A large automation group builds packaging and handling machines and needs an AC servo motor with two fixed cables, for belt and screw axes that start and stop all day. The group's own drives supply the motor and close its loop. The price is renegotiated every year, so the motor has to be cheap to build in quantity and safe from dependence on one special supplier. It is a middle-priced product: accuracy and sealing count, finish does not.

The motor bolts to a metal machine plate that carries its heat away. The screws are tightened from the motor's side. Service staff must be able to change the position sensor without opening the winding.

The maker builds small electric motors. Its tools for castings and plastics must open straight, without slides, and final assembly is by hand with simple fixtures.

| Need | Target or limit |
|---|---|
| Volume | 10,000 a year |
| Output | 0.86 kW at 5000 rpm |
| Torque on the plate | 2.94 N m lasting at stall, 7.1 N m peak |
| Drive | three phases, 200 to 230 V; 7 A rms lasting, 18 A rms peak |
| Rotor inertia | 1.3 kg cm² at most |
| Position | absolute, 17 bits a turn; turns counted on the drive's battery |
| Shaft load | 350 N across, 21 mm from the mounting face; 120 N inward |
| Mounting | 80 mm square flange: pilot 70 h7, four M6 on a 90 mm circle, washers up to 10.5 mm across |
| Shaft | 16 h6, tip 35 mm from the face, 24 mm free for a hub; key 5 × 5 × 20 |
| Length behind the face | 120 mm at most |
| Cable outlets | 15 mm at most above one side |
| Mass with cables | 3.0 kg at most |
| Surroundings | 40 °C; body IP65; room for an optional standard shaft seal |
| Cables | 1 m each; circular connectors, shell 13 (9 ways) and 17 (28 ways) |

## Design

**What the ratings ask**

At 5000 rpm (524 rad/s), 860 W is 1.64 N m. Stall is therefore the harder lasting case, with 2.94 N m from 7 A. The peak of 7.1 N m sizes the key and the stator's hold. The side load of 350 N sizes the front bearing.

**The corner screws set the stator**

The M6 screws stand 45 mm from the axis, and their washers need a channel 11 mm wide. That leaves a radius of 39.5 mm in each corner. A stator 76 mm across leaves 1.5 mm of housing there; one of 78 mm would leave 0.5 mm. So it is 76 mm, with a bore of 43 mm and a stack 44 mm long.

The rotor is 42.1 mm across, which leaves a gap of 0.45 mm. Stall torque needs a pull of 2.94 / (π × 0.0421 × 0.044 × 0.021) = 24 kPa on its surface. That is high for still air but reasonable on a cooled plate.

A shorter, fatter motor is tempting. With a 34 mm stack the same pull needs a rotor of 48 mm, and inertia rises to more than 1.4 kg cm², over the limit. As chosen, cores and the shaft inside them give about 0.51, magnets 0.35, balance rings 0.14 and the rest about 0.1: 1.1 kg cm².

**Torque from seven amperes**

Twelve teeth face eight poles. Each tooth carries 132 turns of 0.45 mm wire, 1.75 ohm, and four coils in parallel make a phase. With an estimated flux linkage of 0.051 Wb in hot magnets, torque is 1.5 × 4 × 0.051 × 7√2 = 3.0 N m. The margin is only 2 to 3 %. More turns would raise it, but also the voltage at 5000 rpm, already about 140 V between lines when cold.

The winding loses 3 × 7² × 0.44 = 65 W cold and about 85 W hot. I expect the frame to reach 95 °C, and that figure governs seals, fits and electronics.

**Teeth wound one by one**

In a one-piece stator the slots would open by only 1.4 mm at the bore, too little for a needle laying ten layers of wire. Each tooth is therefore its own stack of 88 laminations in M400-50A, wound from outside. Tongues lock the teeth into a ring. At over ten million laminations a year, stamping is the obvious process.

PBT insulators cap the stack's ends, and PPSU film lines the slots. The film stands 2.3 mm out at each end, which with its thickness gives 2.5 mm of creepage. The wires end on pins soldered into one ring-shaped board, so nobody joins twelve coils by hand.

**A rotor from two equal cores**

Sixteen N45SH magnets sit in two rows, 7.5° apart against cogging. The keyway of each sintered core stands half that angle off a pole, so the same core turned over serves the second row. At 5000 rpm a 6 g magnet pulls outward with 0.006 × 0.019 × 524² = 31 N. Adhesive and a 0.2 mm glass wrap hold it. Brass rings at the ends are drilled for balance.

**A tube between two castings**

A die-cast cup would save a joint. But 1.7° of draft over 59.5 mm takes 1.8 mm, more than the wall in the corners. The housing is therefore a 6063 extrusion, sawn and bored, between two A380 shields. Four M4 screws, 75 mm long, clamp the three and hold with 9.8 mm of thread in the front shield. The castings are drafted along the shaft, so their dies, like the moulds for the plastics, need no slides; turning makes the seats.

The heated housing shrinks onto the stator with at least 0.09 mm of interference. From 20 to 95 °C aluminium outgrows steel by 76 × 11 × 10⁻⁶ × 75 = 0.063 mm, so 0.027 mm remains. Cold, this least fit pulls the housing with 83 MPa on average, and a bore at its lower limit with 105 MPa; the peak in the thin corners must still be calculated. Should the grip fail, four 2 mm pins stop the stator, with 7.1 / 0.038 / 4 = 47 N each, or 93 N if only two of them bear.

**Shaft, bearings and end play**

The bearing centres lie 7 and 78 mm behind the face. The side load puts 350 × 99 / 71 = 488 N on the front bearing and 138 N on the rear. With the 120 N thrust, the front one, a 6004, carries about 510 N equivalent. That gives some 20,000 h of fatigue life at full speed; grease life in the hot frame must be tested.

A 17 mm bearing would pass only a 17 mm collar, half a millimetre above the shaft: too little for a hub to seat on. The 20 mm bore passes a 19.9 mm collar, which also suits a 20 × 30 × 5 lip seal. The collar ends 8.5 mm from the face, 1.5 mm beyond the seal's boss.

Shoulders and circlips fix the front bearing both ways. The rear 6201 slides under a 50 N wave washer. An inward push above 50 N can move the rotor by up to 0.2 mm; the encoder's optical gap of 1 mm allows this; whether the screw axes do is still to be asked of the buyer. If not, the wave washer must press with more than 120 N, and the bearings' life be worked out again.

The key bears 7.1 / 0.008 = 890 N over about 30 mm² of hub flank, 30 MPa, under a tenth of C45's yield. Beside the collar, bending (11 MPa) and peak twist (9 MPa) make 19 MPa, under 60 with a notch factor of 3; C45 endures over 200.

**A position sensor that comes off whole**

One count of 17 bits is 0.9 µm at the 18.5 mm track radius. A plain bore with 0.02 mm of play could shift the disc by 0.01 mm, or 11 counts. The hub is drawn onto a 1:3 cone instead, and the disc is centred to 0.005 mm before it is glued. The error that remains is measured and stored.

The cone also lets the hub turn to the magnets' zero before its screw is tightened. Lamp, disc, sensor and board share one PPS base, built and tested on the bench. Its screws are reached through holes in the board.

Heat is the weak point. I estimate 98 to 102 °C at the signal socket, which is rated to 105 °C.

**Keeping water out at the cables**

Each casting joint has an O-ring of 1.5 mm cord in a 1.2 mm gap. O-rings, gaskets and bushes are FKM, as 95 °C is too near the limit of nitrile. Each cable leaves through a potted PBT hood, over a gasket with its bush moulded on. The phase plug passes a 15 × 4.4 mm slot into its socket after the motor is closed. The earth core lies in a loop, so that it parts last.

**Order of assembly**

1. Wind the teeth, lock them into a ring, solder the board, shrink on the housing and pin it.
2. Build and balance the rotor; fit it and its front bearing to the front shield.
3. Guide the stator over the rotor on a fixture, since the magnets pull hard.
4. Screw down the earth lug, close the rear shield, tighten the tie screws and push in the power plug.
5. Fit the encoder, set its zero, plug it in, and close cover and hoods.

For service, four cover screws expose the encoder; the winding stays shut.

**Check against the brief**

- Volume: tooling and processes suit 10,000 a year; the winding time for 120,000 teeth is not worked out yet.
- Output and speed: to be tested, after a sum of the iron loss.
- Torque: estimated at 3.0 and 7.3 N m within the drive's currents; the margin is thin, to be tested; if it fails, the stack must be lengthened.
- Drive voltage: not shown for 200 V; 140 V is generated at full speed, and what the winding's inductance adds must be worked out.
- Inertia: met, about 1.1 of 1.3 kg cm².
- Position: disc and sensor chip give 17 bits; of the battery-backed turn counter the model has only the magnet, and its chip must still be added to the board, as must the controller, line driver and regulators; accuracy when hot to be tested.
- Shaft load: met for strength and fatigue; grease life to be tested.
- Mounting: met; centred 10.5 mm washers have 0.25 mm of room all round.
- Shaft: met, with 26.5 mm free for a hub that needs 24.
- Length: met, 108 of 120 mm.
- Outlets: met, 13 of 15 mm.
- Mass: met by estimate, 2.6 of 3.0 kg.
- IP65: to be tested. The shaft needs its optional seal for it, and the connectors are not sealed.
- Room for the shaft seal: met, with a seat 30 mm across and 5.3 mm deep.
- Surroundings: at 40 °C the frame is too hot to touch, and the signal socket has only 3 to 7 K in hand; to be tested, and exchanged for a higher-rated type if that is used up. The motor's instructions must therefore demand a touch guard on the machine wherever hands can reach the motor, and a cooling time before service, which the heat tests will set; those tests are to be run with a guard on. The buyer has yet to agree to the guard.
- Cables: the given connectors are met; the leads as drawn measure only about 0.85 m and must be lengthened to 1 m.
- Sensor service: access met, behind four screws; a way to renew zero and stored error in the field is still needed.
- Price: not costed; parts and labour must be before release.
- Independence from special suppliers: missed for the encoder. Bearings, screws, O-rings and keys are catalogue sizes from several makers; the encoder chip, code disc and signal connector are not, and the phase plug and socket still need a named maker. Before release, a second encoder with another maker's chip and disc must be developed and tested with the group's drives, and the signal and phase connectors must be types that two makers supply. Whether such types bear the heat, and fit under the cover and through the 4.4 mm slot, must still be checked. The model has none of these changes yet: it still shows the one encoder and the present signal and phase connectors.

design.py (build123d, millimetres) builds the pieces and their assembly, and ends with product, the parts list, where each made piece names the folder of its shop programs. Its other words: bodies: what moves as one, the first standing still; joins: how the copies of a body hold; joints: a tree, each at 0 in the pose drawn; flexible: thin and springy; cables: drawn only; order: each copy with the way it comes from, and how far; show: about six seconds of the product at work; set: formed after fitting; in_place: wound, tied or threaded where it sits; yearly: how many are made in a year; spec: the ratings, loads, sizes and flows of such a product; drives: what moves each axis; tolerances: datums, sizes and fits that matter, by piece. Part 1 of 2:

FILE: design.py
"""Brushless AC servo motor: 80 mm flange, 0.86 kW, 5000 rpm, 17-bit absolute encoder, two 1 m leads.

Round pieces are built with z along the shaft, toward the encoder, and y toward the hoods.
A name that ends in _AT is a distance behind the mounting face.
"""
import functools
import math

from build123d import *


# Frame
FRAME = 80
LOBE, LOBE_R, CHANNEL_R = 52.6, 3.5, 5.5  # width of each flat side, its edges, and the corner channels, which leave 11 clear round each mounting bolt
FRONT_L, HOUSING_L, REAR_L, COVER_L = 16.5, 59.5, 11, 21
HOUSING_AT = FRONT_L
REAR_AT = HOUSING_AT + HOUSING_L
COVER_AT = REAR_AT + REAR_L
STOCK = 0.5  # on the machined faces of castings
DRAFT_OUT, DRAFT_IN = 1.7, 3  # degrees, on the castings' outer and inner walls
LEAD_IN = 0.5
SLIP, H7 = 0.04, 0.02  # comes off each spigot, and off the pilot

FLANGE_T, FLANGE_CORNER_D, FLANGE_EDGE = 8, 105, 0.5
BOLT_CIRCLE, BOLT_HOLE = 90, 6.6
PILOT_D, PILOT_H, RELIEF_L, RELIEF_DEPTH = 70, 3, 1, 0.2
BOSS_D, BOSS_H, SEAL_BORE = 34, 7, 30  # seat of the optional lip seal, DIN 3760 20 x 30 x 5
SEAL_DEPTH, SEAL_STOP_D = 5.3, 28.6  # its shoulder keeps the seal off the shaft's circlip

# Screws and dowels
CORNERS = [(1, 1), (-1, 1), (-1, -1), (1, -1)]
TIE_X, TIE_Y, TIE_HOLE, TIE_L, TIE_SEAT, TIE_RECESS_R = 22.5, 35.5, 4.5, 75, 4.5, 4
KNURLS, KNURL_DEPTH = 32, 0.2
TIES = [(i * TIE_X, j * TIE_Y) for i, j in CORNERS]
TIE_THREAD_L = 11
LOCK_WASHER_T, EARTH_WASHER_T = 1.2, 0.8
VOIDS = [(y, x) for x, y in TIES]  # they even out the walls of the side lobes
EAR_X, EAR_T, EAR_HOLE, EAR_SCREW_L = TIE_Y, 4.5, 3.4, 10
EARS = [(i * EAR_X, j * TIE_X) for i, j in CORNERS]
DOWEL, DOWEL_D, DOWEL_L = (37.3, 17), 2.5, 6  # clocks each shield to the housing
DOWEL_DEPTH, DOWEL_PRESS, DOWEL_PLAY = 4, 0.02, 0.1
TAP_DRILL = {2: 1.6, 2.5: 2.05, 3: 2.5, 4: 3.3, 5: 4.2}
PITCH = {2: 0.4, 2.5: 0.45, 3: 0.5, 4: 0.7, 5: 0.8}

# Spigots, each with an O-ring of 1.5 cord squeezed by a fifth; the rings are greased, so that the cover pulls off with 60 N
FRONT_SPIGOT_D, REAR_SPIGOT_D, COVER_SPIGOT_D = 75, 76, 70
SPIGOT_L, SPIGOT_WALL = 4.5, 2.5
CORD, GLAND_W, GLAND_DEPTH, GLAND_LAND = 1.5, 2, 1.2, 1

# Bearings (bore, outside, width, outside of the inner ring)
FRONT_BEARING, FRONT_BEARING_AT = (20, 42, 12, 27), 1  # 6004, fixed both ways
REAR_BEARING, REAR_BEARING_AT = (12, 32, 10, 18.4), 73  # 6201, its outer ring slides
BORE_CLIP = dict(t=1.75, groove=44.5, slot=1.85, lug=5.9, back=4.1, hole=2.5, gap=7.1)  # DIN 472
SHAFT_CLIP = dict(t=1.2, groove=19, slot=1.3, lug=4, back=2.6, hole=2, gap=3.6)  # DIN 471
WAVE_OD, WAVE_ID, WAVE_T, WAVE_H = 31.6, 26.4, 0.4, 1.6  # 2.5 high when free; presses with 50 N
SHIM_T = 0.2
FRONT_SHIM_OD, FRONT_SHIM_ID, FRONT_SHIM_T = 41.8, 35, 0.3  # chosen to fill the room behind the bore circlip, which leaves the rotor 0.2 of end play at most
CLIP_GROOVE_AT = FRONT_BEARING_AT + FRONT_BEARING[2] + FRONT_SHIM_T + BORE_CLIP["t"] - BORE_CLIP["slot"]
HUB_WALL, RIB_T, RIB_ROOT_R = 3, 2.4, 0.6
FRONT_FLOOR, FRONT_HUB_END, FRONT_RIB_END = 1.5, 16.8, 13
REAR_FLOOR, REAR_HUB_END, REAR_BOSS_END, REAR_BOSS_D, SHAFT_HOLE = 7.5, -3.5, 6, 6.5, 13

# Shaft: 16 h6 with a DIN 6885 keyway and a DIN 332 tapped centre
SHAFT_D, SHAFT_OUT, COLLAR_D = 16, 35, 19.9  # the collar is 20 h11, for the optional lip seal
COLLAR_OUT = BOSS_H + 1.5  # a hub that is seated on the collar clears the seal boss
KEY_B, KEY_DEPTH, KEY_L, KEYWAY_L = 5, 3, 20, 22.5
END_THREAD, END_THREAD_L, CENTRE_RIM = 5, 12, 0.4
SHOULDER_D, CORE_SEAT_D, NECK_D = 26, 22, 17
STUB_D, STUB_L, STUB_TAPER = 8.2, 5, 1 / 3  # the cone that centres the encoder's hub
K5, CORE_PRESS, RING_PRESS, P9 = 0.01, 0.02, 0.05, 0.02  # interference under bearings, cores and the warmed balance rings, and on the output key's flanks
CORE_KEY_B, CORE_KEY_L, CORE_KEY_DEPTH, CORE_KEYWAY = 6, 32, 3.5, 2.8  # DIN 6885
HUB_SCREW_L, HUB_THREAD_L = 8, 7.5  # its button head stays under the face of the encoder board, where the signal cores lie

# Stator: 12 teeth, 132 turns of 0.45 wire (1.75 ohm) on each, four in parallel to a phase, in star
# With the magnets at 100 C it gives 3.0 N m at 7 A rms and 7.3 at 18; at rated torque it loses 85 W, and the frame reaches 95 C on a cooling plate in air of 40 C
TEETH, STATOR_OD, STATOR_BORE, STACK_L, STACK_AT = 12, 76, 43, 44, 24.5
LAMINATION_T = 0.5
LAYERS = round(STACK_L / LAMINATION_T)
SHRINK = 0.09  # the heated housing closes on the stator by this much at least, and still grips it when the motor is hot
STATOR_SEAT_BAND = [-0.024, 0]  # the bore is held under its size, never over
LOCK_PIN_D, LOCK_PIN_L, LOCK_PIN_PITCH, LOCK_PIN_SUNK = 2, 4, 9, 0.05  # two pins under each label key the stator to the housing, with 47 N on each at peak torque
NOTCH_W, NOTCH_DEPTH = LOCK_PIN_D + 0.4, 2.2  # the pins go in after the shrink has fixed the stator, wherever holes and notches have come to lie
TOOTH_W, SHOE_W, SHOE_ROOT, YOKE_ROOT, SLOT_R = 6.6, 9.8, 23.2, 32.6, 0.5
TONGUE_AT_R, TONGUE_R, TONGUE_OUT, TONGUE_PLAY = 35.8, 0.8, 0.5, 0.02
PEG_X, PEG_Y, PEG_HOLE, PEG_L = 35.3, 3.2, 1.6, 2.5
LINER_T, LINER_LAP, LINER_SHOE_LEG, LINER_YOKE_LEG = 0.25, 2.3, 2.7, 5.2  # the liner stands out of the stack at both ends, which makes 2.5 of creepage from copper to iron
FLAP_T, FLAP_LAP, FLAP_FOOT, FLAP_END, FLAP_PLAY = 0.1, 5, 4.8, 22.2, 0.02  # the tape that parts the phases; its foot laps the liner on the yoke
LINER_L, FLAP_L = STACK_L + 2 * LINER_LAP, STACK_L + 2 * FLAP_LAP
CAP_R, CAP_WALL, CHEEK_H, CHEEK_T, INNER_CHEEK_H, OUTER_CHEEK_W, FOOT_W, FOOT_T, FOOT_END = 0.7, 1.5, 7.9, 1.4, 5.6, 15.6, 9.6, 1.5, 37
CAP_T = LINER_LAP + CAP_R
COIL_FROM, COIL_TO = SHOE_ROOT + LINER_T, YOKE_ROOT - LINER_T - FLAP_T
WIRE_D, FULL_LAYERS, COIL_LAYERS = 0.5, 5, 10  # the wire is measured over its enamel
PIN_X, PIN_Y, PIN_D, PIN_L, PIN_GRIP, PIN_PRESS, PIN_WRAP = 22.45, 2.6, 0.8, 7.5, 3, 0.01, 1.5  # the winder ends the wire on two pins in the rear insulator; their barbs are left off
PINS = [(PIN_X, side * PIN_Y) for side in (-1, 1)]
STAKE_D, STAKE_HOLE, STAKE_HEAD_D, STAKE_HEAD_H = 1, 1.2, 2, 0.45
STAKE_X = YOKE_ROOT + CHEEK_T / 2
RING_BOARD_OD, RING_BOARD_ID, RING_BOARD_T, PIN_HOLE, PHASE_HOLE = 69.4, 42.4, 1.2, 1.2, 1.4
RING_BOARD_AT = STACK_AT + STACK_L + CHEEK_H
LIVE_D = 64  # live copper stays 2.5 or more from the earthed shield
# The power lead's plug goes through the slot under its hood into a socket on the connection board
PHASE_PITCH, PHASE_LEG_D, PHASE_PLUG_W, PHASE_PLUG_T, PHASE_PLUG_L, SHROUD_T = 3.5, 1, 10.4, 3.6, 13.5, 0.6
PHASE_SOCKET_Y, PHASE_SOCKET_L, PHASE_SOCKET_BACK = 25, 7, 1
PHASE_PLUG_TOP = PHASE_SOCKET_Y + PHASE_SOCKET_BACK + PHASE_PLUG_L
PHASE_LEG_PITCH, PHASE_LEG_Y, PHASE_STAGGER = 4.5, 26.2, 1.6  # the legs are spread and staggered for creepage, and their solder joints lie over the low layers of the coil
PHASE_PADS = {phase: (side * PHASE_LEG_PITCH, PHASE_LEG_Y + abs(side) * PHASE_STAGGER) for side, phase in enumerate("UVW", -1)}

# Rotor: 8 poles in two rows, 42.1 across in a bore of 43
POLES, SKEW, CORE_D, CORE_RIB_W, CORE_RIB_H = 8, 7.5, 35.7, 1.2, 0.6
ROW_L = STACK_L / 2
MAGNET_T, MAGNET_EDGE, MAGNET_ARC, MAGNET_PLAY = 3, 2.2, 40.5, 0.3
MAGNET_L = ROW_L - MAGNET_PLAY
WRAP_T, WRAP_LAP, BALANCE_T, BALANCE_HOLE, BALANCE_DEPTH, BALANCE_R = 0.2, 2, 3, 4, 1, 16
CREST_D = CORE_D + 2 * MAGNET_T
BALANCE_D, BALANCE_BORE = CREST_D - SLIP, CORE_SEAT_D + CORE_PRESS - RING_PRESS

# Encoder, which is built and tested as a unit; heights are from the back of the rear shield
BOARD_T = 1.6
BASE_D, BASE_FLOOR, BASE_WALL, BASE_WALL_R, BASE_HOLE = 64, 2, 1.5, 30.5, 12.4
BASE_PILOT_D, CRUSH_RIBS, CRUSH_R, CRUSH = BASE_D - 0.2, 6, 0.5, 0.02  # the ribs centre the base in its seat without play
GATE_FLAT_X = BASE_PILOT_D / 2 - 0.6  # a flat on the pilot keeps the gate's vestige off the seat
BASE_SCREW_R, BASE_SCREW_ANGLE, BASE_SCREW_HOLE, BASE_SCREW_L, DRIVER_HOLE = 25, 60, 2.9, 6, 6
POST_R, POST_D, POST_HOLE, BOARD_SCREW_L, BOARD_SCREW_HOLE = 26.5, 5, 1.8, 6.5, 2.6
BOARD_PEG_ANGLE, BOARD_PEG_D, BOARD_PEG_HOLE, BOARD_PEG_SLOT = 30, 2, 2.05, 2.6  # a hole and a slot set the sensor over the tracks
BASE_PEG, BASE_PEG_D, BASE_PEG_L = (-14, 14), 2, 2
HUB_NECK_D, HUB_FROM, HUB_FLANGE_D, HUB_FLANGE_T, HUB_TOP, HUB_DRAW = 14, 2.6, 28, 1.5, 10.4, 0.4
CRADLE_D, CRADLE_H = HUB_NECK_D + 0.8, 2  # off the motor, the hub lies in this collar, and meets floor or board before the disc meets lamp or mask
DISC_OD, DISC_ID, DISC_T, DISC_H, TRACK_R = 42, 18, 1, 7, 18.5
DISC_PLAY = 0.1  # room to centre the tracks on the cone to 0.005, under a microscope, before the glue is cured
COUNT_MAGNET_OD, COUNT_MAGNET_ID, COUNT_MAGNET_T, COUNT_MAGNET_H = 15, 10, 1.2, 8.6
MASK_GAP, MASK_T, MASK_W = 1, 0.5, 6.5  # the gap outlasts 0.2 of end play and 0.4 of tolerances
LAMP_D, LAMP_H, LAMP_PITCH, LAMP_LEAD_R, LAMP_LEAD_D, LAMP_HOLE = 4.6, 4.2, 2.54, 27, 0.5, 0.9
SENSOR_W, SENSOR_T = 7, 1.8
MASK_H = DISC_H + DISC_T + MASK_GAP
BASE_H = MASK_H + MASK_T + SENSOR_T
ENCODER_BOARD_D, ENCODER_BOARD_HOLE = 61, 8
SOCKET_Y, SOCKET_W, SOCKET_L, SOCKET_H, SOCKET_PITCH = -13, 12.75, 6.1, 2, 1.5  # Molex Pico-Lock, 6 ways; far from the hood, so that the cover lifts off it
SOCKET_MOUTH_W, SOCKET_NOTCH, SOCKET_WALL = 8.85, 2, 0.3
PLUG_IN, PLUG_OUT, PLUG_GRIP, PLUG_PLAY = 5.1, 2, 0.04, 0.1
SHAFT_END_AT = COVER_AT + DISC_H
EARTH, EARTH_ANGLE, EARTH_SCREW_L = (-20.5, 20.5), 225, 6
LUG_T, LUG_REACH, LUG_BARREL_D, LUG_BARREL_L = 0.7, 9.5, 3.2, 4.5

# Cover
DOME_D, DOME_R, DOME_WALL, COVER_BORE_L = 76, 10, 2.5, 5
PAD_W, PAD_L, PAD_R, BLEND_R, EAR_BLEND_R = 37, 20.2, 2.4, 1.5, 1

# Hoods and leads; a hood's origin lies on the top face between its screws, x along the shaft
HOOD_W, HOOD_BACK, HOOD_WALL, HOOD_SEAT, HOOD_SCREW_Y, HOOD_NOTCH, HOOD_SCREW_L = 28, 3.6, 1.5, 4.8, 11, 5, 8
HOOD_THREAD_L, HOOD_BACK_R, HOOD_EDGE_R, HOOD_NOTCH_SHIFT = 4, 3, 0.8, 0.3
SLEEVE_OD, SLEEVE_ID, SLEEVE_PRESS = 3.2, 2.2, 0.04  # the screws clamp brass sleeves, not the plastic
SEAL_T, BEAD_W, BEAD_H, BEAD_LAND = 1, 1, 0.35, 0.2  # only the bead round the slot is squeezed; it lies between the screws, so the hood does not tip
BUSH_WALL, BUSH_SQUEEZE, BUSH_OUT, BUSH_LIP = 1.2, 0.3, 2, 0.9
BUSH_IN, CRIMP_L, CRIMP_T, CRIMP_EAR, JACKET_IN = 4, 2.5, 0.5, 1.8, 7  # a ring is crimped on each jacket behind its bush, and is potted in the hood with the cores
POWER_HOOD = dict(at=80, front=-15, nose=HOOD_W, high=13, top=22.5, lead=7, lead_h=5.8, exit=(-15, 0), heading=180, slot=(0, 4.4, 15))
FEEDBACK_HOOD = dict(at=102.5, front=-11, nose=12, high=10.5, top=24.5, lead=6, lead_h=4.8, exit=(-7.9, 9.1), heading=135, slot=(-1, 5.4, 14))
POWER_SLOT_DEPTH, FEEDBACK_SLOT_DEPTH = 7, 10
POWER_CORE_D, SIGNAL_CORE_D = 1.6, 0.9  # 0.8 and 0.13 mm2
POWER_LAY = ((0.85, 1.4), (-0.85, 1.4), (-2.1, 0), (2.1, 0))  # where U, V, W and earth lie in their jacket
EARTH_BESIDE, EARTH_LOOP_R, EARTH_TURN_R, EARTH_TURN_ANGLE = -6.3, 22.8, 5, 175  # the earth core passes beside the plug and lies in a loop, so that it parts last
CORE_LAY, CORE_LAY_R = (240, 180, 300, 120, 0, 60), 1.1  # where the six signal cores lie in their jacket, in degrees
SIGNAL_BEND_R, SIGNAL_BOW_R = 3.8, 9  # their turn in the hood, and the bow that gives them 20 of slack under the cover
SIGNAL_BOW_H = 2.5  # the bow lies above the board's parts
# Circular plastic connectors, shell sizes 13 and 17; their coupling threads are rings
POWER_PLUG = dict(barrel=20.5, flange=24, body=19, nut=11, long=56, pin=1.6, pitch=3.8, lead=POWER_HOOD["lead"])
FEEDBACK_PLUG = dict(barrel=26, flange=29, body=24, nut=2, long=60, pin=1, pitch=3.2, lead=FEEDBACK_HOOD["lead"])
BARREL_L, PLUG_FLANGE_T, PLUG_MOUTH = 10, 2, 10
STRAP_W, STRAP_T, STRAP_GAP = 3.6, 1.1, 0.5
LABEL_L, LABEL_W, LABEL_T, LABEL_R, LABEL_AT = 27.5, 20, 0.1, 0.5, 44.5
CAUTION_L, CAUTION_W = 22, 11

UP = (Align.CENTER, Align.CENTER, Align.MIN)
DOWN = (Align.CENTER, Align.CENTER, Align.MAX)


def lean(height, degrees):
    return height * math.tan(math.radians(degrees))


def polar(radius, degrees):
    return radius * math.cos(math.radians(degrees)), radius * math.sin(math.radians(degrees))


BOLTS = [polar(BOLT_CIRCLE / 2, 45 + 90 * k) for k in range(4)]
BASE_SCREWS = [polar(BASE_SCREW_R, BASE_SCREW_ANGLE + 120 * k) for k in range(3)]
POSTS = [polar(POST_R, 120 * k) for k in range(3)]
BOARD_PEGS = [polar(side * POST_R, BOARD_PEG_ANGLE) for side in (-1, 1)]
LOCK_PINS = [(side, LABEL_AT + way * LOCK_PIN_PITCH / 2) for side in (-1, 1) for way in (-1, 1)]


def profile(*corners):
    """A section to revolve, through (radius, z) or (radius, z, fillet)."""
    with BuildSketch(Plane.XZ) as section:
        Polygon(*[c[:2] for c in corners], align=None)
        for r, z, size in (c for c in corners if len(c) == 3):
            fillet(section.vertices().sort_by_distance((r, z, 0))[0], size)
    return section.sketch


def body_section(z=0):
    """Four flat lobes, with a channel at each corner for the mounting bolts and their key."""
    with BuildSketch(Plane.XY.offset(z)) as section:
        Rectangle(FRAME, LOBE)
        Rectangle(LOBE, FRAME)
        corners = section.vertices().sort_by_distance((0, 0, 0))
        fillet(corners[:4], CHANNEL_R)
        fillet([v for v in section.vertices() if max(abs(v.X), abs(v.Y)) > FRAME / 2 - 0.01], LOBE_R)
    return section.sketch


def drafted(sketch, height, degrees):
    """A level sketch raised by height (sunk, if negative), its walls leaning in by degrees."""
    rims = [face.outer_wire() for face in sketch.faces()]
    return [Solid.make_loft([rim, Pos(0, 0, height) * rim.offset_2d(-lean(abs(height), degrees), kind=Kind.INTERSECTION)], ruled=True) for rim in rims]


def spigot_line(d, root, way):
    """The turned outside of a spigot, from its root to its tip, with the O-ring's groove."""
    r, floor = (d - SLIP) / 2, d / 2 - GLAND_DEPTH
    line = [(r, 0), (r, GLAND_LAND), (floor, GLAND_LAND), (floor, GLAND_LAND + GLAND_W), (r, GLAND_LAND + GLAND_W), (r, SPIGOT_L - LEAD_IN), (r - LEAD_IN, SPIGOT_L)]
    return [(radius, root + way * z) for radius, z in line]


def tapped_hole(d, thread_l):
    """A blind tapped hole from z = 0 down: the thread at its major diameter, the tap drill two pitches deeper."""
    r, depth = TAP_DRILL[d] / 2, thread_l + 2 * PITCH[d]
    with BuildPart() as hole:
        revolve(profile((0, 0), (d / 2, 0), (d / 2, -thread_l), (r, -thread_l), (r, -depth), (0, -depth - lean(r, 20))), Axis.Z)
    return hole.part


def drilled_hole(d, depth):
    with BuildPart() as hole:
        revolve(profile((0, 0), (d / 2, 0), (d / 2, -depth), (0, -depth - lean(d / 2, 20))), Axis.Z)
    return hole.part


def on_top(x, z):
    """A place on the face that carries the hoods, its z pointing out."""
    return Location((x, FRAME / 2, z), (-90, 0, 0))


# ---------------------------------------------------------------- frame

@functools.cache
def front_casting():
    """Parted at the back of the flange; its ribbed pocket takes the winding's ends."""
    tip, face = FRONT_L + SPIGOT_L + STOCK, FRONT_L + STOCK
    wall, hub = FRONT_SPIGOT_D / 2 - SPIGOT_WALL, FRONT_BEARING[1] / 2 + HUB_WALL
    seat, seal, spigot, pilot, boss = FRONT_BEARING[1] / 2 - STOCK, SEAL_BORE / 2 - STOCK, FRONT_SPIGOT_D / 2 + STOCK, PILOT_D / 2 + STOCK, BOSS_D / 2 + STOCK
    nose, shoulder, hub_end = -BOSS_H - STOCK, FRONT_BEARING_AT + STOCK, FRONT_HUB_END + STOCK
    stop, step = SEAL_STOP_D / 2 - STOCK, nose + SEAL_DEPTH
    with BuildPart() as casting:
        with BuildSketch(Plane.XY.offset(FLANGE_T)):
            Rectangle(FRAME, FRAME)
            Circle(FLANGE_CORNER_D / 2, mode=Mode.INTERSECT)
        extrude(amount=FLANGE_T + STOCK, dir=(0, 0, -1), taper=DRAFT_OUT)
        chamfer(casting.faces().sort_by(Axis.Z)[0].edges(), FLANGE_EDGE + STOCK)
        add(drafted(body_section(FLANGE_T), face - FLANGE_T, DRAFT_OUT))
        revolve(profile((0, nose), (boss, nose), (boss + 0.2, -PILOT_H - STOCK), (pilot, -PILOT_H - STOCK), (pilot + 0.2, -STOCK), (spigot + 0.2, face), (spigot, tip), (0, tip)), Axis.Z)
        revolve(profile((0, nose), (seal, nose), (seal - lean(SEAL_DEPTH, DRAFT_IN), step), (stop, step), (stop - lean(shoulder - step, DRAFT_IN), shoulder),
                        (seat - lean(hub_end - shoulder, DRAFT_IN), shoulder), (seat, hub_end), (hub, hub_end),
                        (hub + lean(hub_end - FRONT_FLOOR, DRAFT_OUT), FRONT_FLOOR, 1.5), (wall - lean(tip - FRONT_FLOOR, DRAFT_IN), FRONT_FLOOR, 3), (wall, tip), (0, tip)), Axis.Z, mode=Mode.SUBTRACT)
        with BuildSketch(Plane.XY.offset(FRONT_FLOOR - 1)):
            with PolarLocations((hub + wall) / 2, 8, 22.5):
                Rectangle(wall - hub + 2, RIB_T + 0.8)
        extrude(amount=FRONT_RIB_END - FRONT_FLOOR + 1, taper=2)
        fillet(casting.edges(Select.NEW), RIB_ROOT_R)
        with Locations(*[(x, y, FLANGE_T) for x, y in BOLTS]):  # cored, then drilled
            Cone(BOLT_HOLE / 2 - 0.3, BOLT_HOLE / 2 - 0.8, FLANGE_T + STOCK, align=DOWN, mode=Mode.SUBTRACT)
        with Locations(*[(x, y, face) for x, y in VOIDS]):
            Cone(TIE_HOLE / 2 - 0.4, TIE_HOLE / 2 + 0.3, FRONT_L - 2.5, align=DOWN, mode=Mode.SUBTRACT)
        with Locations(*[(x, y, face) for x, y in TIES]):
            Cone(1, TAP_DRILL[4] / 2 - 0.1, TIE_THREAD_L, align=DOWN, mode=Mode.SUBTRACT)
    return casting.part


def pilot_line():
    """The turned outside of seal boss and pilot, with the relief at the pilot's root."""
    boss, pilot = BOSS_D / 2, (PILOT_D - H7) / 2
    return [(boss - 0.3, -BOSS_H), (boss, 0.3 - BOSS_H), (boss, -PILOT_H), (pilot - LEAD_IN, -PILOT_H), (pilot, LEAD_IN - PILOT_H), (pilot, -RELIEF_L), (pilot - RELIEF_DEPTH, -RELIEF_L / 2), (pilot - RELIEF_DEPTH, 0)]


def make_front_shield():
    far, tip, groove, step = FLANGE_CORNER_D, FRONT_L + SPIGOT_L, CLIP_GROOVE_AT, SEAL_DEPTH - BOSS_H
    seat, seal, stop, clip = FRONT_BEARING[1] / 2, SEAL_BORE / 2, SEAL_STOP_D / 2, BORE_CLIP["groove"] / 2
    pocket = (seat + FRONT_SPIGOT_D / 2) / 2
    with BuildPart() as shield:
        add(front_casting())
        revolve(profile((far, 0), *pilot_line()[::-1], (seal + LEAD_IN, -BOSS_H), (seal, LEAD_IN - BOSS_H), (seal, step), (stop, step), (stop, FRONT_BEARING_AT),
                        (seat, FRONT_BEARING_AT), (seat, groove), (clip, groove), (clip, groove + BORE_CLIP["slot"]), (seat, groove + BORE_CLIP["slot"]),
                        (seat, FRONT_HUB_END - LEAD_IN), (seat + LEAD_IN, FRONT_HUB_END), (pocket, FRONT_HUB_END), (pocket, tip), *spigot_line(FRONT_SPIGOT_D, FRONT_L, 1)[::-1],
                        (far, FRONT_L), (far, far), (0, far), (0, -far), (far, -far)), Axis.Z, mode=Mode.SUBTRACT)
        with Locations(*BOLTS):
            Cylinder(BOLT_HOLE / 2, FLANGE_T, align=UP, mode=Mode.SUBTRACT)
        with Locations(*[(x, y, FRONT_L) for x, y in TIES]):
            add(tapped_hole(4, TIE_THREAD_L), mode=Mode.SUBTRACT)
        with Locations((*DOWEL, FRONT_L)):
            add(drilled_hole(DOWEL_D - DOWEL_PRESS, DOWEL_DEPTH), mode=Mode.SUBTRACT)
    return shield.part


def make_housing():
    """Extruded; the stator stops against the step in its bore."""
    front, rear, step = FRONT_SPIGOT_D / 2, STATOR_OD / 2, STACK_AT - HOUSING_AT
    with BuildPart() as housing:
        extrude(body_section(), amount=HOUSING_L)
        with Locations(*TIES, *VOIDS):
            Cylinder(TIE_HOLE / 2, HOUSING_L, align=UP, mode=Mode.SUBTRACT)
        revolve(profile((0, 0), (front + LEAD_IN, 0), (front, LEAD_IN), (front, step), (rear, step), (rear, HOUSING_L - LEAD_IN), (rear + LEAD_IN, HOUSING_L), (0, HOUSING_L)), Axis.Z, mode=Mode.SUBTRACT)
        with Locations(Location((*DOWEL, 0), (180, 0, 0)), Location((*DOWEL, HOUSING_L))):
            add(drilled_hole(DOWEL_D + DOWEL_PLAY, DOWEL_DEPTH), mode=Mode.SUBTRACT)
        with Locations(*[Location((side * FRAME / 2, 0, z - HOUSING_AT), (0, 90 * side, 0)) for side, z in LOCK_PINS]):
            Cylinder((LOCK_PIN_D - DOWEL_PRESS) / 2, LOCK_PIN_L, align=DOWN, mode=Mode.SUBTRACT)
    return housing.part


@functools.cache
def rear_casting():
    """Parted at the face toward the housing; the pocket on that side takes the connection board, its socket and the earth core."""
    nose, face, back, tip = -SPIGOT_L - STOCK, -STOCK, REAR_L + STOCK, REAR_L + SPIGOT_L + STOCK
    wall, hub, seat = REAR_SPIGOT_D / 2 - SPIGOT_WALL, REAR_BEARING[1] / 2 + HUB_WALL, REAR_BEARING[1] / 2 - STOCK
    spigot, ring, well, hole = REAR_SPIGOT_D / 2 + STOCK, COVER_SPIGOT_D / 2 + STOCK, BASE_D / 2 - STOCK, SHAFT_HOLE / 2 - STOCK
    hub_end, floor = REAR_HUB_END - STOCK, rear_seat_floor() - STOCK
    with BuildPart() as casting:
        add(drafted(body_section(face), back - face, DRAFT_OUT))
        with BuildSketch(Plane.XY.offset(face)):  # stock under the power hood
            with Locations((0, FRAME / 2 - 1)):
                Rectangle(2 * TIE_X - 2, 2 * (1 + STOCK + 0.3))
        extrude(amount=back - face, taper=DRAFT_OUT)
        with BuildSketch(Plane.XY.offset(TIE_SEAT)):  # recesses for the heads of the tie screws
            with Locations(*[(i * (TIE_X + 10), j * (TIE_Y + 10)) for i, j in CORNERS]):
                RectangleRounded(20 + 2 * TIE_RECESS_R, 20 + 2 * TIE_RECESS_R, TIE_RECESS_R)
        extrude(amount=REAR_L, taper=-DRAFT_OUT, mode=Mode.SUBTRACT)
        fillet([e for e in casting.edges() if e.center().Y > FRAME / 2 and TIE_SEAT + 1 < e.center().Z < REAR_L - 1], PAD_R)
        revolve(profile((0, nose), (spigot, nose), (spigot + 0.2, face), (ring, face), (ring + 0.2, back), (ring, tip), (0, tip)), Axis.Z)
        revolve(profile((0, nose), (wall, nose), (wall - lean(REAR_FLOOR - nose, DRAFT_IN), REAR_FLOOR, 1.5), (hub + lean(REAR_FLOOR - hub_end, DRAFT_OUT), REAR_FLOOR, 1.5), (hub, hub_end), (seat, hub_end),
                        (seat - lean(floor - hub_end, DRAFT_IN), floor), (hole, floor), (hole - 0.3, back), (well - 0.4, back), (well, tip), (0, tip)), Axis.Z, mode=Mode.SUBTRACT)
        with BuildSketch(Plane.XY.offset(REAR_FLOOR + 1)):  # ribs, with bosses for the encoder and the earth screw
            with PolarLocations((hub + wall) / 2, 3, BASE_SCREW_ANGLE):
                Rectangle(wall - hub + 2, RIB_T + 0.4)
            with Locations(*BASE_SCREWS, EARTH):
                Circle(REAR_BOSS_D / 2 + 0.2)
        extrude(amount=REAR_FLOOR + 1 - REAR_BOSS_END, dir=(0, 0, -1), taper=2 * DRAFT_IN)
        fillet(casting.edges(Select.NEW), RIB_ROOT_R)
        with Locations(*[(x, y, face) for x, y in EARS]):  # the side lobes are cored under the cover screws
            Cone(TIE_HOLE / 2 + 0.2, TIE_HOLE / 2 - 0.2, TIE_SEAT - face, align=UP, mode=Mode.SUBTRACT)
    return casting.part


def rear_seat_floor():
    return REAR_BEARING_AT - REAR_AT + REAR_BEARING[2] + WAVE_H + SHIM_T


def make_rear_shield():
    far, nose, tip, floor = FLANGE_CORNER_D, -SPIGOT_L, REAR_L + SPIGOT_L, rear_seat_floor()
    seat, well, hole = REAR_BEARING[1] / 2, BASE_D / 2, SHAFT_HOLE / 2
    pocket = (seat + REAR_SPIGOT_D / 2) / 2
    shift, wide, long = POWER_HOOD["slot"]
    with BuildPart() as shield:
        add(rear_casting())
        revolve(profile((far, 0), *spigot_line(REAR_SPIGOT_D, 0, -1), (pocket, nose), (pocket, REAR_HUB_END), (seat + LEAD_IN, REAR_HUB_END), (seat, REAR_HUB_END + LEAD_IN), (seat, floor), (hole, floor),
                        (hole, REAR_L), (well, REAR_L), (well, tip - 0.3), (well + 0.3, tip), *spigot_line(COVER_SPIGOT_D, REAR_L, 1)[::-1],
                        (far, REAR_L), (far, far), (0, far), (0, -far), (far, -far)), Axis.Z, mode=Mode.SUBTRACT)
        with Locations(on_top(0, 0)):
            Box(FRAME, FRAME, 5, align=UP, mode=Mode.SUBTRACT)
        with BuildSketch(Plane(on_top(0, POWER_HOOD["at"] + shift - REAR_AT))):  # passes the power plug and the earth core
            SlotOverall(long, wide)
        extrude(amount=-POWER_SLOT_DEPTH, mode=Mode.SUBTRACT)
        with Locations(*[on_top(side * HOOD_SCREW_Y, POWER_HOOD["at"] - REAR_AT) for side in (-1, 1)]):
            add(tapped_hole(2, HOOD_THREAD_L), mode=Mode.SUBTRACT)
        for places, d in ((TIES, TIE_HOLE), (BASE_SCREWS, 2.5), ([*EARS, EARTH], 3)):
            with Locations(*places):
                Cylinder(d / 2, REAR_L, align=UP, mode=Mode.SUBTRACT)
        with Locations((*BASE_PEG, REAR_L)):
            add(drilled_hole(BASE_PEG_D + 0.2, BASE_PEG_L + 0.5), mode=Mode.SUBTRACT)
        with Locations(Location((*DOWEL, 0), (180, 0, 0))):
            add(drilled_hole(DOWEL_D - DOWEL_PRESS, DOWEL_DEPTH), mode=Mode.SUBTRACT)
    return shield.part


@functools.cache
def cover_casting():
    """A round dome with an ear strip on each side and a flat pad for the feedback hood."""
    face, r, bore, roof = -STOCK, DOME_D / 2, COVER_SPIGOT_D / 2 - STOCK, COVER_L - DOME_WALL
    with BuildPart() as casting:
        revolve(profile((0, face), (r, face), (r - lean(COVER_L - face, DRAFT_OUT), COVER_L, DOME_R), (0, COVER_L)), Axis.Z)
        with BuildPart() as pad:
            with BuildSketch(Plane.XY.offset(face)):
                with Locations((0, FRAME / 2 + 2 * STOCK)):
                    Rectangle(PAD_W, FRAME / 4, align=(Align.CENTER, Align.MAX))
            extrude(amount=PAD_L - face, taper=1.3)
            fillet([e for e in pad.edges() if e.center().Z > 0 and e.center().Y > FRAME / 3], PAD_R)
        fillet([e for e in casting.edges() if e.geom_type in (GeomType.HYPERBOLA, GeomType.BSPLINE) or e.geom_type == GeomType.CIRCLE and abs(e.center().Z - PAD_L) < 0.01], BLEND_R)
        with BuildPart():
            add(drafted(body_section(face), EAR_T - face, DRAFT_OUT + 0.5))
            with BuildSketch(Plane.XY.offset(face)):
                with PolarLocations(0, 2, 180):
                    Polygon((1, 0), (FRAME, 1 - FRAME), (FRAME, FRAME - 1), align=None)
            extrude(amount=EAR_T - face, taper=DRAFT_OUT + 0.5, mode=Mode.INTERSECT)
        fillet([e for e in casting.edges().filter_by(GeomType.CIRCLE) if abs(e.center().Z - EAR_T) < 0.01 and e.radius > DOME_R], EAR_BLEND_R)
        revolve(profile((0, face), (bore, face), (bore - lean(roof - face, 2.3), roof, DOME_R - DOME_WALL - 1.5), (0, roof)), Axis.Z, mode=Mode.SUBTRACT)
    return casting.part


def make_encoder_cover():
    far, bore, depth = FLANGE_CORNER_D, COVER_SPIGOT_D / 2, COVER_BORE_L
    shift, wide, long = FEEDBACK_HOOD["slot"]
    with BuildPart() as cover:
        add(cover_casting())
        revolve(profile((far, 0), (bore + LEAD_IN, 0), (bore, LEAD_IN), (bore, depth), (0, depth), (0, -far), (far, -far)), Axis.Z, mode=Mode.SUBTRACT)
        with Locations(on_top(0, 0)):
            Box(FRAME, FRAME, 5, align=UP, mode=Mode.SUBTRACT)
        with BuildSketch(Plane(on_top(0, FEEDBACK_HOOD["at"] + shift - COVER_AT))):  # passes the encoder's plug
            SlotOverall(long, wide)
        extrude(amount=-FEEDBACK_SLOT_DEPTH, mode=Mode.SUBTRACT)
        with Locations(*[on_top(side * HOOD_SCREW_Y, FEEDBACK_HOOD["at"] - COVER_AT) for side in (-1, 1)]):
            add(tapped_hole(2, HOOD_THREAD_L), mode=Mode.SUBTRACT)
        with Locations(*EARS):
            Cylinder(EAR_HOLE / 2, EAR_T, align=UP, mode=Mode.SUBTRACT)
    return cover.part


# ---------------------------------------------------------------- rotor

def shaft_steps():
    """Diameter and rear end of each step, from the output end on."""
    return [(SHAFT_D - 0.01, -COLLAR_OUT), (COLLAR_D, FRONT_BEARING_AT - SHAFT_CLIP["slot"]), (FRONT_BEARING[0] + K5, FRONT_BEARING_AT + FRONT_BEARING[2]), (SHOULDER_D, STACK_AT - BALANCE_T),
            (CORE_SEAT_D + CORE_PRESS, STACK_AT + STACK_L + BALANCE_T + LEAD_IN), (NECK_D, REAR_BEARING_AT), (REAR_BEARING[0] + K5, REAR_BEARING_AT + REAR_BEARING[2] + LEAD_IN),
            (REAR_BEARING[0] - 0.4, SHAFT_END_AT - STUB_L), (STUB_D, SHAFT_END_AT)]


def cone_r(height):
    """The radius of the encoder's cone at that height above the rear shield."""
    return (STUB_D - (height - DISC_H + STUB_L) * STUB_TAPER) / 2


def shaft_line():
    """The turned outline, with a lead-in on every step that something is pushed over."""
    (out, out_end), (collar, collar_end), (front, front_end), (shoulder, shoulder_end), (seat, seat_end), (neck, neck_end), (rear, rear_end), (tail, tail_end), (stub, stub_end) = [(d / 2, z) for d, z in shaft_steps()]
    c = LEAD_IN
    return [(out - 0.8, -SHAFT_OUT), (out, 0.8 - SHAFT_OUT), (out, out_end), (collar - c, out_end), (collar, out_end + c), (collar, collar_end), (front, collar_end), (front, front_end),
            (shoulder, front_end), (shoulder, shoulder_end), (seat, shoulder_end), (seat, seat_end - c), (seat - c, seat_end), (neck, seat_end), (neck, neck_end), (rear, neck_end), (rear, rear_end - c),
            (tail, rear_end), (tail, tail_end), (stub, tail_end), (cone_r(DISC_H - c), stub_end - c), (cone_r(DISC_H - c) - c, stub_end)]


def make_shaft():
    with BuildPart() as shaft:
        revolve(profile((0, -SHAFT_OUT), *shaft_line(), (0, SHAFT_END_AT)), Axis.Z)
        with Locations((0, 0, FRONT_BEARING_AT)):  # circlip groove
            add(ring(SHOULDER_D, SHAFT_CLIP["groove"], SHAFT_CLIP["slot"], DOWN), mode=Mode.SUBTRACT)
        for floor, middle, long, wide in ((SHAFT_D / 2 - KEY_DEPTH, -SHAFT_OUT, 2 * KEYWAY_L, KEY_B - P9), (CORE_SEAT_D / 2 - CORE_KEY_DEPTH, STACK_AT + ROW_L, CORE_KEY_L, CORE_KEY_B)):
            with BuildSketch(Plane((0, floor, middle), x_dir=(0, 0, 1), z_dir=(0, 1, 0))):
                SlotOverall(long, wide)
            extrude(amount=wide, mode=Mode.SUBTRACT)
        for end, d, long in ((Location((0, 0, -SHAFT_OUT), (180, 0, 0)), END_THREAD, END_THREAD_L), (Location((0, 0, SHAFT_END_AT)), 3, HUB_THREAD_L)):
            with Locations(end):
                add(tapped_hole(d, long), mode=Mode.SUBTRACT)
                Cone(1, d / 2 + CENTRE_RIM, (d / 2 + CENTRE_RIM - 1) / lean(1, 30), align=DOWN, mode=Mode.SUBTRACT)  # 60 degree centre
    return shaft.part


def core_keyway(low, high):
    with BuildPart() as keyway:
        with BuildSketch(Plane.XY.offset(low)):
            RectangleRounded(CORE_KEY_B + 0.04, CORE_SEAT_D / 2 + CORE_KEYWAY, 0.2, align=(Align.CENTER, Align.MIN))
        extrude(amount=high - low)
    return keyway.part


def make_rotor_core():
    """The keyway stands half the skew off a pole, so that the second core, turned over, gives the whole skew."""
    with BuildPart() as core:
        with BuildSketch():
            Circle(CORE_D / 2)
            with PolarLocations(CORE_D / 2, POLES, 90 + SKEW / 2 + 180 / POLES):
                Rectangle(2 * CORE_RIB_H, CORE_RIB_W)
            Circle(CORE_SEAT_D / 2, mode=Mode.SUBTRACT)
        extrude(amount=ROW_L)
        add(core_keyway(0, ROW_L), mode=Mode.SUBTRACT)
        for end in (Location((0, 0, 0), (180, 0, 0)), Location((0, 0, ROW_L))):
            with Locations(end):
                Cone(CORE_SEAT_D / 2, CORE_SEAT_D / 2 + LEAD_IN, LEAD_IN, align=DOWN, mode=Mode.SUBTRACT)
    return core.part


def make_magnet():
    """Crowned, which with the skew keeps the generated voltage near a sine."""
    r, half = CORE_D / 2, MAGNET_ARC / 2
    with BuildPart() as magnet:
        with BuildSketch():
            with BuildLine():
                ThreePointArc(polar(r, -half), (r, 0), polar(r, half))
                Line(polar(r, half), polar(r + MAGNET_EDGE, half))
                ThreePointArc(polar(r + MAGNET_EDGE, half), (r + MAGNET_T, 0), polar(r + MAGNET_EDGE, -half))
                Line(polar(r + MAGNET_EDGE, -half), polar(r, -half))
            make_face()
        extrude(amount=MAGNET_L)
    return magnet.part


def ring(outside, inside, thick, align=UP):
    with BuildPart() as part:
        Cylinder(outside / 2, thick, align=align)
        Cylinder(inside / 2, thick, align=align, mode=Mode.SUBTRACT)
    return part.part


def make_magnet_wrap():
    return ring(CREST_D + 2 * WRAP_T, CREST_D, STACK_L + 2 * WRAP_LAP)


BALANCE_HOLES = [polar(BALANCE_R, 90 + side * 15) for side in (-1, 1)]  # each rotor is drilled to suit on the balancing machine


def make_balance_ring():
    bore, rim = BALANCE_BORE / 2, BALANCE_D / 2
    with BuildPart() as balance:
        revolve(profile((bore + LEAD_IN, 0), (rim, 0), (rim, BALANCE_T - 0.3), (rim - 0.3, BALANCE_T), (bore + LEAD_IN, BALANCE_T), (bore, BALANCE_T - LEAD_IN), (bore, LEAD_IN)), Axis.Z)
        with Locations(*[(x, y, BALANCE_T) for x, y in BALANCE_HOLES]):
            add(drilled_hole(BALANCE_HOLE, BALANCE_DEPTH), mode=Mode.SUBTRACT)
    return balance.part


# ---------------------------------------------------------------- stator; a tooth lies along +x

def make_stator_lamination():
    """A T whose necked tongue locks in the next yoke's groove; the notch in its back takes the housing's pins."""
    half, shoe, reach = 180 / TEETH, SHOE_W / 2, STATOR_OD / 2 + 2
    side = [(STATOR_BORE / 2 - 2, shoe), (SHOE_ROOT - shoe + TOOTH_W / 2, shoe), (SHOE_ROOT, TOOTH_W / 2), (YOKE_ROOT, TOOTH_W / 2), (YOKE_ROOT, lean(YOKE_ROOT, half)), polar(reach, half)]
    with BuildPart() as lamination:
        with BuildSketch() as flat:
            Polygon(*[(x, -y) for x, y in side], *side[::-1], align=None)
            fillet([v for v in flat.vertices() if abs(abs(v.Y) - TOOTH_W / 2) < 0.01], SLOT_R)
            Circle((STATOR_OD + SHRINK) / 2, mode=Mode.INTERSECT)
            Circle(STATOR_BORE / 2, mode=Mode.SUBTRACT)
            with Locations(Rot(0, 0, half) * Pos(TONGUE_AT_R, TONGUE_OUT)):
                Circle(TONGUE_R - TONGUE_PLAY)
            with Locations(Rot(0, 0, -half) * Pos(TONGUE_AT_R, TONGUE_OUT)):
                Circle(TONGUE_R, mode=Mode.SUBTRACT)
            with Locations((STATOR_OD / 2, 0)):
                RectangleRounded(2 * NOTCH_DEPTH, NOTCH_W, 0.25, mode=Mode.SUBTRACT)
            with Locations((PEG_X, PEG_Y), (PEG_X, -PEG_Y)):
                Circle(PEG_HOLE / 2, mode=Mode.SUBTRACT)
        extrude(amount=LAMINATION_T)
    return lamination.part


def slot_middle(x, off):
    """The place at x that lies off the middle plane of the slot by so much."""
    return x, lean(x, 180 / TEETH) - off / math.cos(math.pi / TEETH)


def creased_film(corners, thick, long):
    """A strip whose outer face runs through the corners."""
    with BuildPart() as film:
        with BuildSketch():
            with BuildLine():
                FilletPolyline(*corners, radius=SLOT_R)
                offset(amount=thick, side=Side.LEFT)
            make_face()
        extrude(amount=long / 2, both=True)
    return film.part


def liner_line():
    """Over shoe, tooth and yoke, nearly to the middle of the slot."""
    y, (run, rise) = TOOTH_W / 2, polar(LINER_SHOE_LEG, 135)
    return [(SHOE_ROOT + run, y + rise), (SHOE_ROOT, y), (YOKE_ROOT, y), (YOKE_ROOT, y + LINER_YOKE_LEG)]


def separator_line():
    """Along the liner's leg on the yoke, and back along the middle of the slot."""
    x, y = slot_middle(YOKE_ROOT - LINER_T, FLAP_PLAY)
    return [(x, y - FLAP_FOOT), (x, y), slot_middle(FLAP_END, FLAP_PLAY)]


def make_slot_liner():
    return creased_film(liner_line(), LINER_T, LINER_L)


def make_phase_separator():
    """Its foot is stuck on the liner, where it covers the joint to the next one; its flap is held open for winding and then laid over the coil."""
    return creased_film(separator_line(), FLAP_T, FLAP_L)


@functools.cache
def insulator():
    """Sits on the end of a tooth by two pegs and carries its outline on, so that the liners lap it; the coil lies between its cheeks."""
    flare, tip, cheek = SHOE_ROOT + TOOTH_W / 2, SHOE_W / 2 - 0.1, OUTER_CHEEK_W / 2
    inner = [(STATOR_BORE / 2 - 2, tip), (flare - tip, tip), (COIL_FROM, flare - COIL_FROM)]
    outer = [(YOKE_ROOT, cheek), (YOKE_ROOT + 0.8, cheek), (YOKE_ROOT + CHEEK_T, FOOT_W / 2 + 0.4)]
    with BuildPart() as part:
        with BuildSketch(Plane.YZ.offset(SHOE_ROOT - 0.5)) as cap:
            Trapezoid(TOOTH_W, CAP_T, 89.4, align=(Align.CENTER, Align.MIN))
            fillet(cap.vertices().group_by(Axis.Y)[-1], CAP_R)
        extrude(amount=STAKE_X - SHOE_ROOT + 0.5)
        for side, high in ((inner, INNER_CHEEK_H), (outer, CHEEK_H)):
            with BuildSketch():
                Polygon(*[(x, -y) for x, y in side], *side[::-1], align=None)
                Circle(STATOR_BORE / 2 + 0.1, mode=Mode.SUBTRACT)
            extrude(amount=high, taper=0.6)
        with BuildSketch():
            with Locations((FOOT_END, 0)):
                Rectangle(FOOT_END - STAKE_X, FOOT_W, align=(Align.MAX, Align.CENTER))
        extrude(amount=FOOT_T, taper=1)
        with BuildSketch():
            with Locations(((COIL_FROM + YOKE_ROOT) / 2, 0)):
                RectangleRounded(YOKE_ROOT - COIL_FROM - 1, TOOTH_W - 2 * CAP_WALL, 0.6)
        extrude(amount=CAP_T - CAP_WALL, taper=2, mode=Mode.SUBTRACT)
        with Locations((PEG_X, PEG_Y), (PEG_X, -PEG_Y)):
            Cone(PEG_HOLE / 2 - 0.15, PEG_HOLE / 2 - 0.03, PEG_L, align=DOWN)
    return part.part


def make_front_insulator():
    return insulator()


def pinned_insulator():
    with BuildPart() as part:
        add(insulator())
        with Locations(*[(x, y, INNER_CHEEK_H) for x, y in PINS]):
            Cylinder((PIN_D - PIN_PRESS) / 2, PIN_GRIP, align=DOWN, mode=Mode.SUBTRACT)
    return part.part

def make_rear_insulator():
    """With holes for the coil's two pins, and a stud that is heat-staked over the connection board."""
    with BuildPart() as part:
        add(pinned_insulator())
        with Locations((STAKE_X, 0, CHEEK_H)):
            Cylinder(STAKE_D / 2, RING_BOARD_T, align=UP)
        with Locations((STAKE_X, 0, CHEEK_H + RING_BOARD_T)):
            Cylinder(STAKE_HEAD_D / 2, STAKE_HEAD_H, align=UP)
    return part.part


def coil_steps():
    """Where each layer starts, from the last full one on, and the build there: each reaches as near to the bore as the phase separator allows."""
    builds = [WIRE_D * (1 + layer * math.sqrt(3) / 2) for layer in range(FULL_LAYERS - 1, COIL_LAYERS)]
    return [(max(COIL_FROM, (TOOTH_W / 2 + LINER_T + build - slot_middle(0, FLAP_PLAY + FLAP_T)[1]) / lean(1, 180 / TEETH)), build) for build in builds]


def make_coil():
    wide, long, steps = TOOTH_W + 2 * LINER_T, STACK_L + 2 * CAP_T, coil_steps()
    wrap = STACK_L / 2 + INNER_CHEEK_H + 0.2
    with BuildPart() as coil:
        for start, build in steps:
            with BuildSketch(Plane.YZ.offset(start)):
                RectangleRounded(wide + 2 * build, long + 2 * build, CAP_R + build)
                RectangleRounded(wide, long, CAP_R, mode=Mode.SUBTRACT)
            extrude(amount=COIL_TO - start)
        for (x, y), (start, _), rise in zip(PINS, (steps[2], steps[-1]), (0.3, PIN_WRAP - 0.3)):
            with Locations((x, y, wrap)):
                add(ring(PIN_D + 2 * WIRE_D, PIN_D, PIN_WRAP))
            with BuildSketch(Plane.YZ.offset(x + (PIN_D + WIRE_D) / 2)):
                with Locations((y, wrap + rise)):
                    Circle(WIRE_D / 2)
            extrude(amount=start - x)
    return coil.part


def make_connection_board():
    with BuildPart() as board:
        with BuildSketch():
            Circle(RING_BOARD_OD / 2)
            Circle(RING_BOARD_ID / 2, mode=Mode.SUBTRACT)
            with PolarLocations(0, TEETH):
                with Locations(*PINS):
                    Circle(PIN_HOLE / 2, mode=Mode.SUBTRACT)
                with Locations((STAKE_X, 0)):
                    Circle(STAKE_HOLE / 2, mode=Mode.SUBTRACT)
            with Locations(*PHASE_PADS.values()):
                Circle(PHASE_HOLE / 2, mode=Mode.SUBTRACT)
        extrude(amount=RING_BOARD_T)
    return board.part


def phase_plug_section(y, grip=0.0):
    """Across the plug, at y; the groove keys it."""
    with BuildSketch(Plane((0, y, SHROUD_T + PHASE_PLUG_T / 2), x_dir=(-1, 0, 0), z_dir=(0, 1, 0))) as section:
        RectangleRounded(PHASE_PLUG_W + grip, PHASE_PLUG_T + grip, 0.6)
        with Locations((PHASE_PITCH / 2, PHASE_PLUG_T / 2)):
            Rectangle(0.8, 1.6, mode=Mode.SUBTRACT)
    return section.sketch


def make_power_socket():
    """A shrouded header that lies on the connection board, its mouth toward +y."""
    mouth = PHASE_SOCKET_Y + PHASE_SOCKET_L
    with BuildPart() as socket:
        with Locations((0, PHASE_SOCKET_Y + PHASE_SOCKET_L / 2)):
            Box(PHASE_PLUG_W + 2 * SHROUD_T, PHASE_SOCKET_L, PHASE_PLUG_T + 2 * SHROUD_T, align=UP)
        extrude(phase_plug_section(mouth), amount=PHASE_SOCKET_BACK - PHASE_SOCKET_L, mode=Mode.SUBTRACT)
        with Locations(*PHASE_PADS.values()):
            Cylinder(PHASE_LEG_D / 2, RING_BOARD_T, align=DOWN)
    return socket.part


def make_power_plug():
    with BuildPart() as plug:
        extrude(phase_plug_section(PHASE_PLUG_TOP, PLUG_GRIP), amount=-PHASE_PLUG_L)
        chamfer(plug.faces().sort_by(Axis.Y)[0].edges(), 0.3)
    return plug.part


# ---------------------------------------------------------------- encoder; its light path lies on -y

def make_encoder_base():
    inner, lamp, tall = BASE_WALL_R - BASE_WALL, LAMP_D / 2 + 0.05, BASE_H - BASE_FLOOR
    cradle, rim, lead = CRADLE_D / 2, BASE_FLOOR + CRADLE_H, LAMP_LEAD_D / 2
    with BuildPart() as base:
        revolve(profile((BASE_HOLE / 2, 0), (BASE_PILOT_D / 2 - 0.3, 0), (BASE_PILOT_D / 2, 0.3), (BASE_PILOT_D / 2, BASE_FLOOR), (BASE_WALL_R + lean(BASE_H, 1), BASE_FLOOR), (BASE_WALL_R, BASE_H),
                        (inner, BASE_H), (inner - lean(BASE_H, 1), BASE_FLOOR, 0.8), (cradle + BASE_WALL + 0.1, BASE_FLOOR, 0.5), (cradle + BASE_WALL, rim), (cradle + 0.1, rim), (cradle, BASE_FLOOR),
                        (BASE_HOLE / 2, BASE_FLOOR)), Axis.Z)
        with Locations((0, 0, 0.3)):
            with PolarLocations(BASE_D / 2 + CRUSH - CRUSH_R, CRUSH_RIBS, 180 / CRUSH_RIBS):
                Cylinder(CRUSH_R, BASE_FLOOR - 0.3, align=UP)
        split(bisect_by=Plane.YZ.offset(GATE_FLAT_X), keep=Keep.BOTTOM)
        with BuildSketch(Plane.XY.offset(BASE_FLOOR)):  # posts for the board, tied to the wall
            with Locations(*POSTS):
                Circle(POST_D / 2)
            with PolarLocations(inner - 0.6, 3):
                Rectangle(2, POST_D - 2)
            with PolarLocations((POST_R + inner) / 2 - 0.5, 2, BOARD_PEG_ANGLE):
                RectangleRounded(inner - POST_R + 2.4, BOARD_PEG_D + 0.8, 0.6)
        extrude(amount=tall, taper=1)
        with Locations(*[(x, y, BASE_H) for x, y in POSTS]):
            Cone(POST_HOLE / 2 - 0.08, POST_HOLE / 2, tall - 1, align=DOWN, mode=Mode.SUBTRACT)
        with Locations(*[(x, y, BASE_H) for x, y in BOARD_PEGS]):
            Cylinder(BOARD_PEG_D / 2, BOARD_T, align=UP)
        with Locations(*[(x, y, BASE_H + BOARD_T) for x, y in BOARD_PEGS]):
            Cone(BOARD_PEG_D / 2, BOARD_PEG_D / 2 - 0.4, 0.8, align=UP)
        with BuildSketch(Plane.XY.offset(BASE_FLOOR)):  # the lamp's socket, open for its leads
            with Locations((0, -TRACK_R)):
                Circle(lamp + BASE_WALL)
                Circle(lamp, mode=Mode.SUBTRACT)
                Rectangle(LAMP_PITCH + 0.9, LAMP_D, align=(Align.CENTER, Align.MAX), mode=Mode.SUBTRACT)
        extrude(amount=2.5, taper=1)
        with BuildSketch(Plane.XY.offset(BASE_FLOOR)):  # the lamp's leads rise in the two corners of this rib, which aims them at their holes
            with Locations((0, -LAMP_LEAD_R)):
                Rectangle(LAMP_PITCH - LAMP_LEAD_D, 2)
            with Locations((0, -LAMP_LEAD_R - lead)):
                Rectangle(LAMP_PITCH + 2, inner - LAMP_LEAD_R + 0.3, align=(Align.CENTER, Align.MAX))
        extrude(amount=tall - 0.8, taper=0.6)
        with Locations(*BASE_SCREWS):
            Cylinder(BASE_SCREW_HOLE / 2, BASE_FLOOR, align=UP, mode=Mode.SUBTRACT)
        with Locations(BASE_PEG):
            Cone(BASE_PEG_D / 2 - 0.15, BASE_PEG_D / 2, BASE_PEG_L, align=DOWN)
    return base.part


def hub_line():
    """The outside of the hub: neck, flange and pilot for the disc, pilot for the magnet."""
    flange, pilot, magnet, ledge = HUB_FLANGE_D / 2, (DISC_ID - DISC_PLAY) / 2, (COUNT_MAGNET_ID - 0.1) / 2, COUNT_MAGNET_H
    return [(HUB_NECK_D / 2, HUB_FROM), (HUB_NECK_D / 2, DISC_H - HUB_FLANGE_T), (flange, DISC_H - HUB_FLANGE_T), (flange, DISC_H), (pilot, DISC_H), (pilot, ledge - 0.3), (pilot - 0.3, ledge),
            (magnet, ledge), (magnet, HUB_TOP - 0.3), (magnet - 0.3, HUB_TOP)]


def hub_bore_line():
    """From the mouth to the floor, which stays clear of the shaft's end."""
    return [(cone_r(HUB_FROM + 0.3) + 0.3, HUB_FROM), *[(cone_r(z), z) for z in (HUB_FROM + 0.3, DISC_H + HUB_DRAW)]]


def make_encoder_hub():
    """Drawn onto the shaft's cone, not keyed: it is turned to the magnets' zero before the screw is tightened."""
    with BuildPart() as hub:
        revolve(profile(*hub_line(), (EAR_HOLE / 2, HUB_TOP), (EAR_HOLE / 2, DISC_H + HUB_DRAW), *hub_bore_line()[::-1]), Axis.Z)
    return hub.part


def make_encoder_board():
    """The screws of hub and base are reached through it."""
    with BuildPart() as board:
        with BuildSketch():
            Circle(ENCODER_BOARD_D / 2)
            Circle(ENCODER_BOARD_HOLE / 2, mode=Mode.SUBTRACT)
            for places, d in ((POSTS, BOARD_SCREW_HOLE), (BASE_SCREWS, DRIVER_HOLE), (BOARD_PEGS[:1], BOARD_PEG_HOLE), ([(side * LAMP_PITCH / 2, -LAMP_LEAD_R) for side in (-1, 1)], LAMP_HOLE)):
                with Locations(*places):
                    Circle(d / 2, mode=Mode.SUBTRACT)
            with Locations(BOARD_PEGS[1]):
                SlotOverall(BOARD_PEG_SLOT, BOARD_PEG_HOLE, rotation=BOARD_PEG_ANGLE, mode=Mode.SUBTRACT)
        extrude(amount=BOARD_T)
    return board.part


def make_encoder_lamp():
    """An infrared diode with a lens; its two leads are formed up to the board."""
    reach, rise = TRACK_R - LAMP_LEAD_R, BASE_H - BASE_FLOOR + BOARD_T + 0.6
    with BuildPart() as lamp:
        revolve(profile((0, 0), (LAMP_D / 2, 0), (LAMP_D / 2, LAMP_H, 1.6), (0, LAMP_H)), Axis.Z)
        for x in (-LAMP_PITCH / 2, LAMP_PITCH / 2):
            with BuildLine() as lead:
                FilletPolyline((x, 0, 1), (x, reach, 1), (x, reach, rise), radius=1)
            with BuildSketch(Plane((x, 0, 1), z_dir=(0, -1, 0))):
                Circle(LAMP_LEAD_D / 2)
            sweep(path=lead.line)
    return lamp.part


def slab(long, wide, thick, corner=0.2):
    with BuildPart() as part:
        with BuildSketch():
            RectangleRounded(long, wide, corner)
        extrude(amount=thick)
    return part.part


def make_encoder_socket():
    """Its mouth faces +y."""
    mouth = SOCKET_L / 2
    with BuildPart() as socket:
        Box(SOCKET_W, SOCKET_L, SOCKET_H, align=UP)
        with Locations((0, mouth - PLUG_IN / 2, SOCKET_WALL)):
            Box(SOCKET_MOUTH_W, PLUG_IN, SOCKET_H - 2 * SOCKET_WALL, align=UP, mode=Mode.SUBTRACT)
        with Locations((0, mouth - SOCKET_NOTCH / 2, SOCKET_H)):  # the notch in the roof keys the plug
            Box(SOCKET_MOUTH_W, SOCKET_NOTCH, SOCKET_WALL, align=DOWN, mode=Mode.SUBTRACT)
    return socket.part


def make_encoder_plug():
    """Its nose, its raised back, and the grips of its two side latches."""
    end, thick = SOCKET_L / 2 + PLUG_OUT, SOCKET_H - 2 * SOCKET_WALL
    from_end = (Align.CENTER, Align.MAX, Align.CENTER)
    with BuildPart() as plug:
        with Locations((0, end, SOCKET_H / 2)):
            Box(SOCKET_MOUTH_W + PLUG_GRIP, PLUG_IN + PLUG_OUT, thick + PLUG_GRIP, align=from_end)
            Box(SOCKET_W, PLUG_OUT - PLUG_PLAY, thick + PLUG_GRIP, align=from_end)
        with Locations((0, end, SOCKET_H - SOCKET_WALL / 2)):
            Box(SOCKET_MOUTH_W - 2 * PLUG_PLAY, SOCKET_NOTCH + PLUG_OUT - PLUG_PLAY, SOCKET_WALL, align=from_end)
    return plug.part
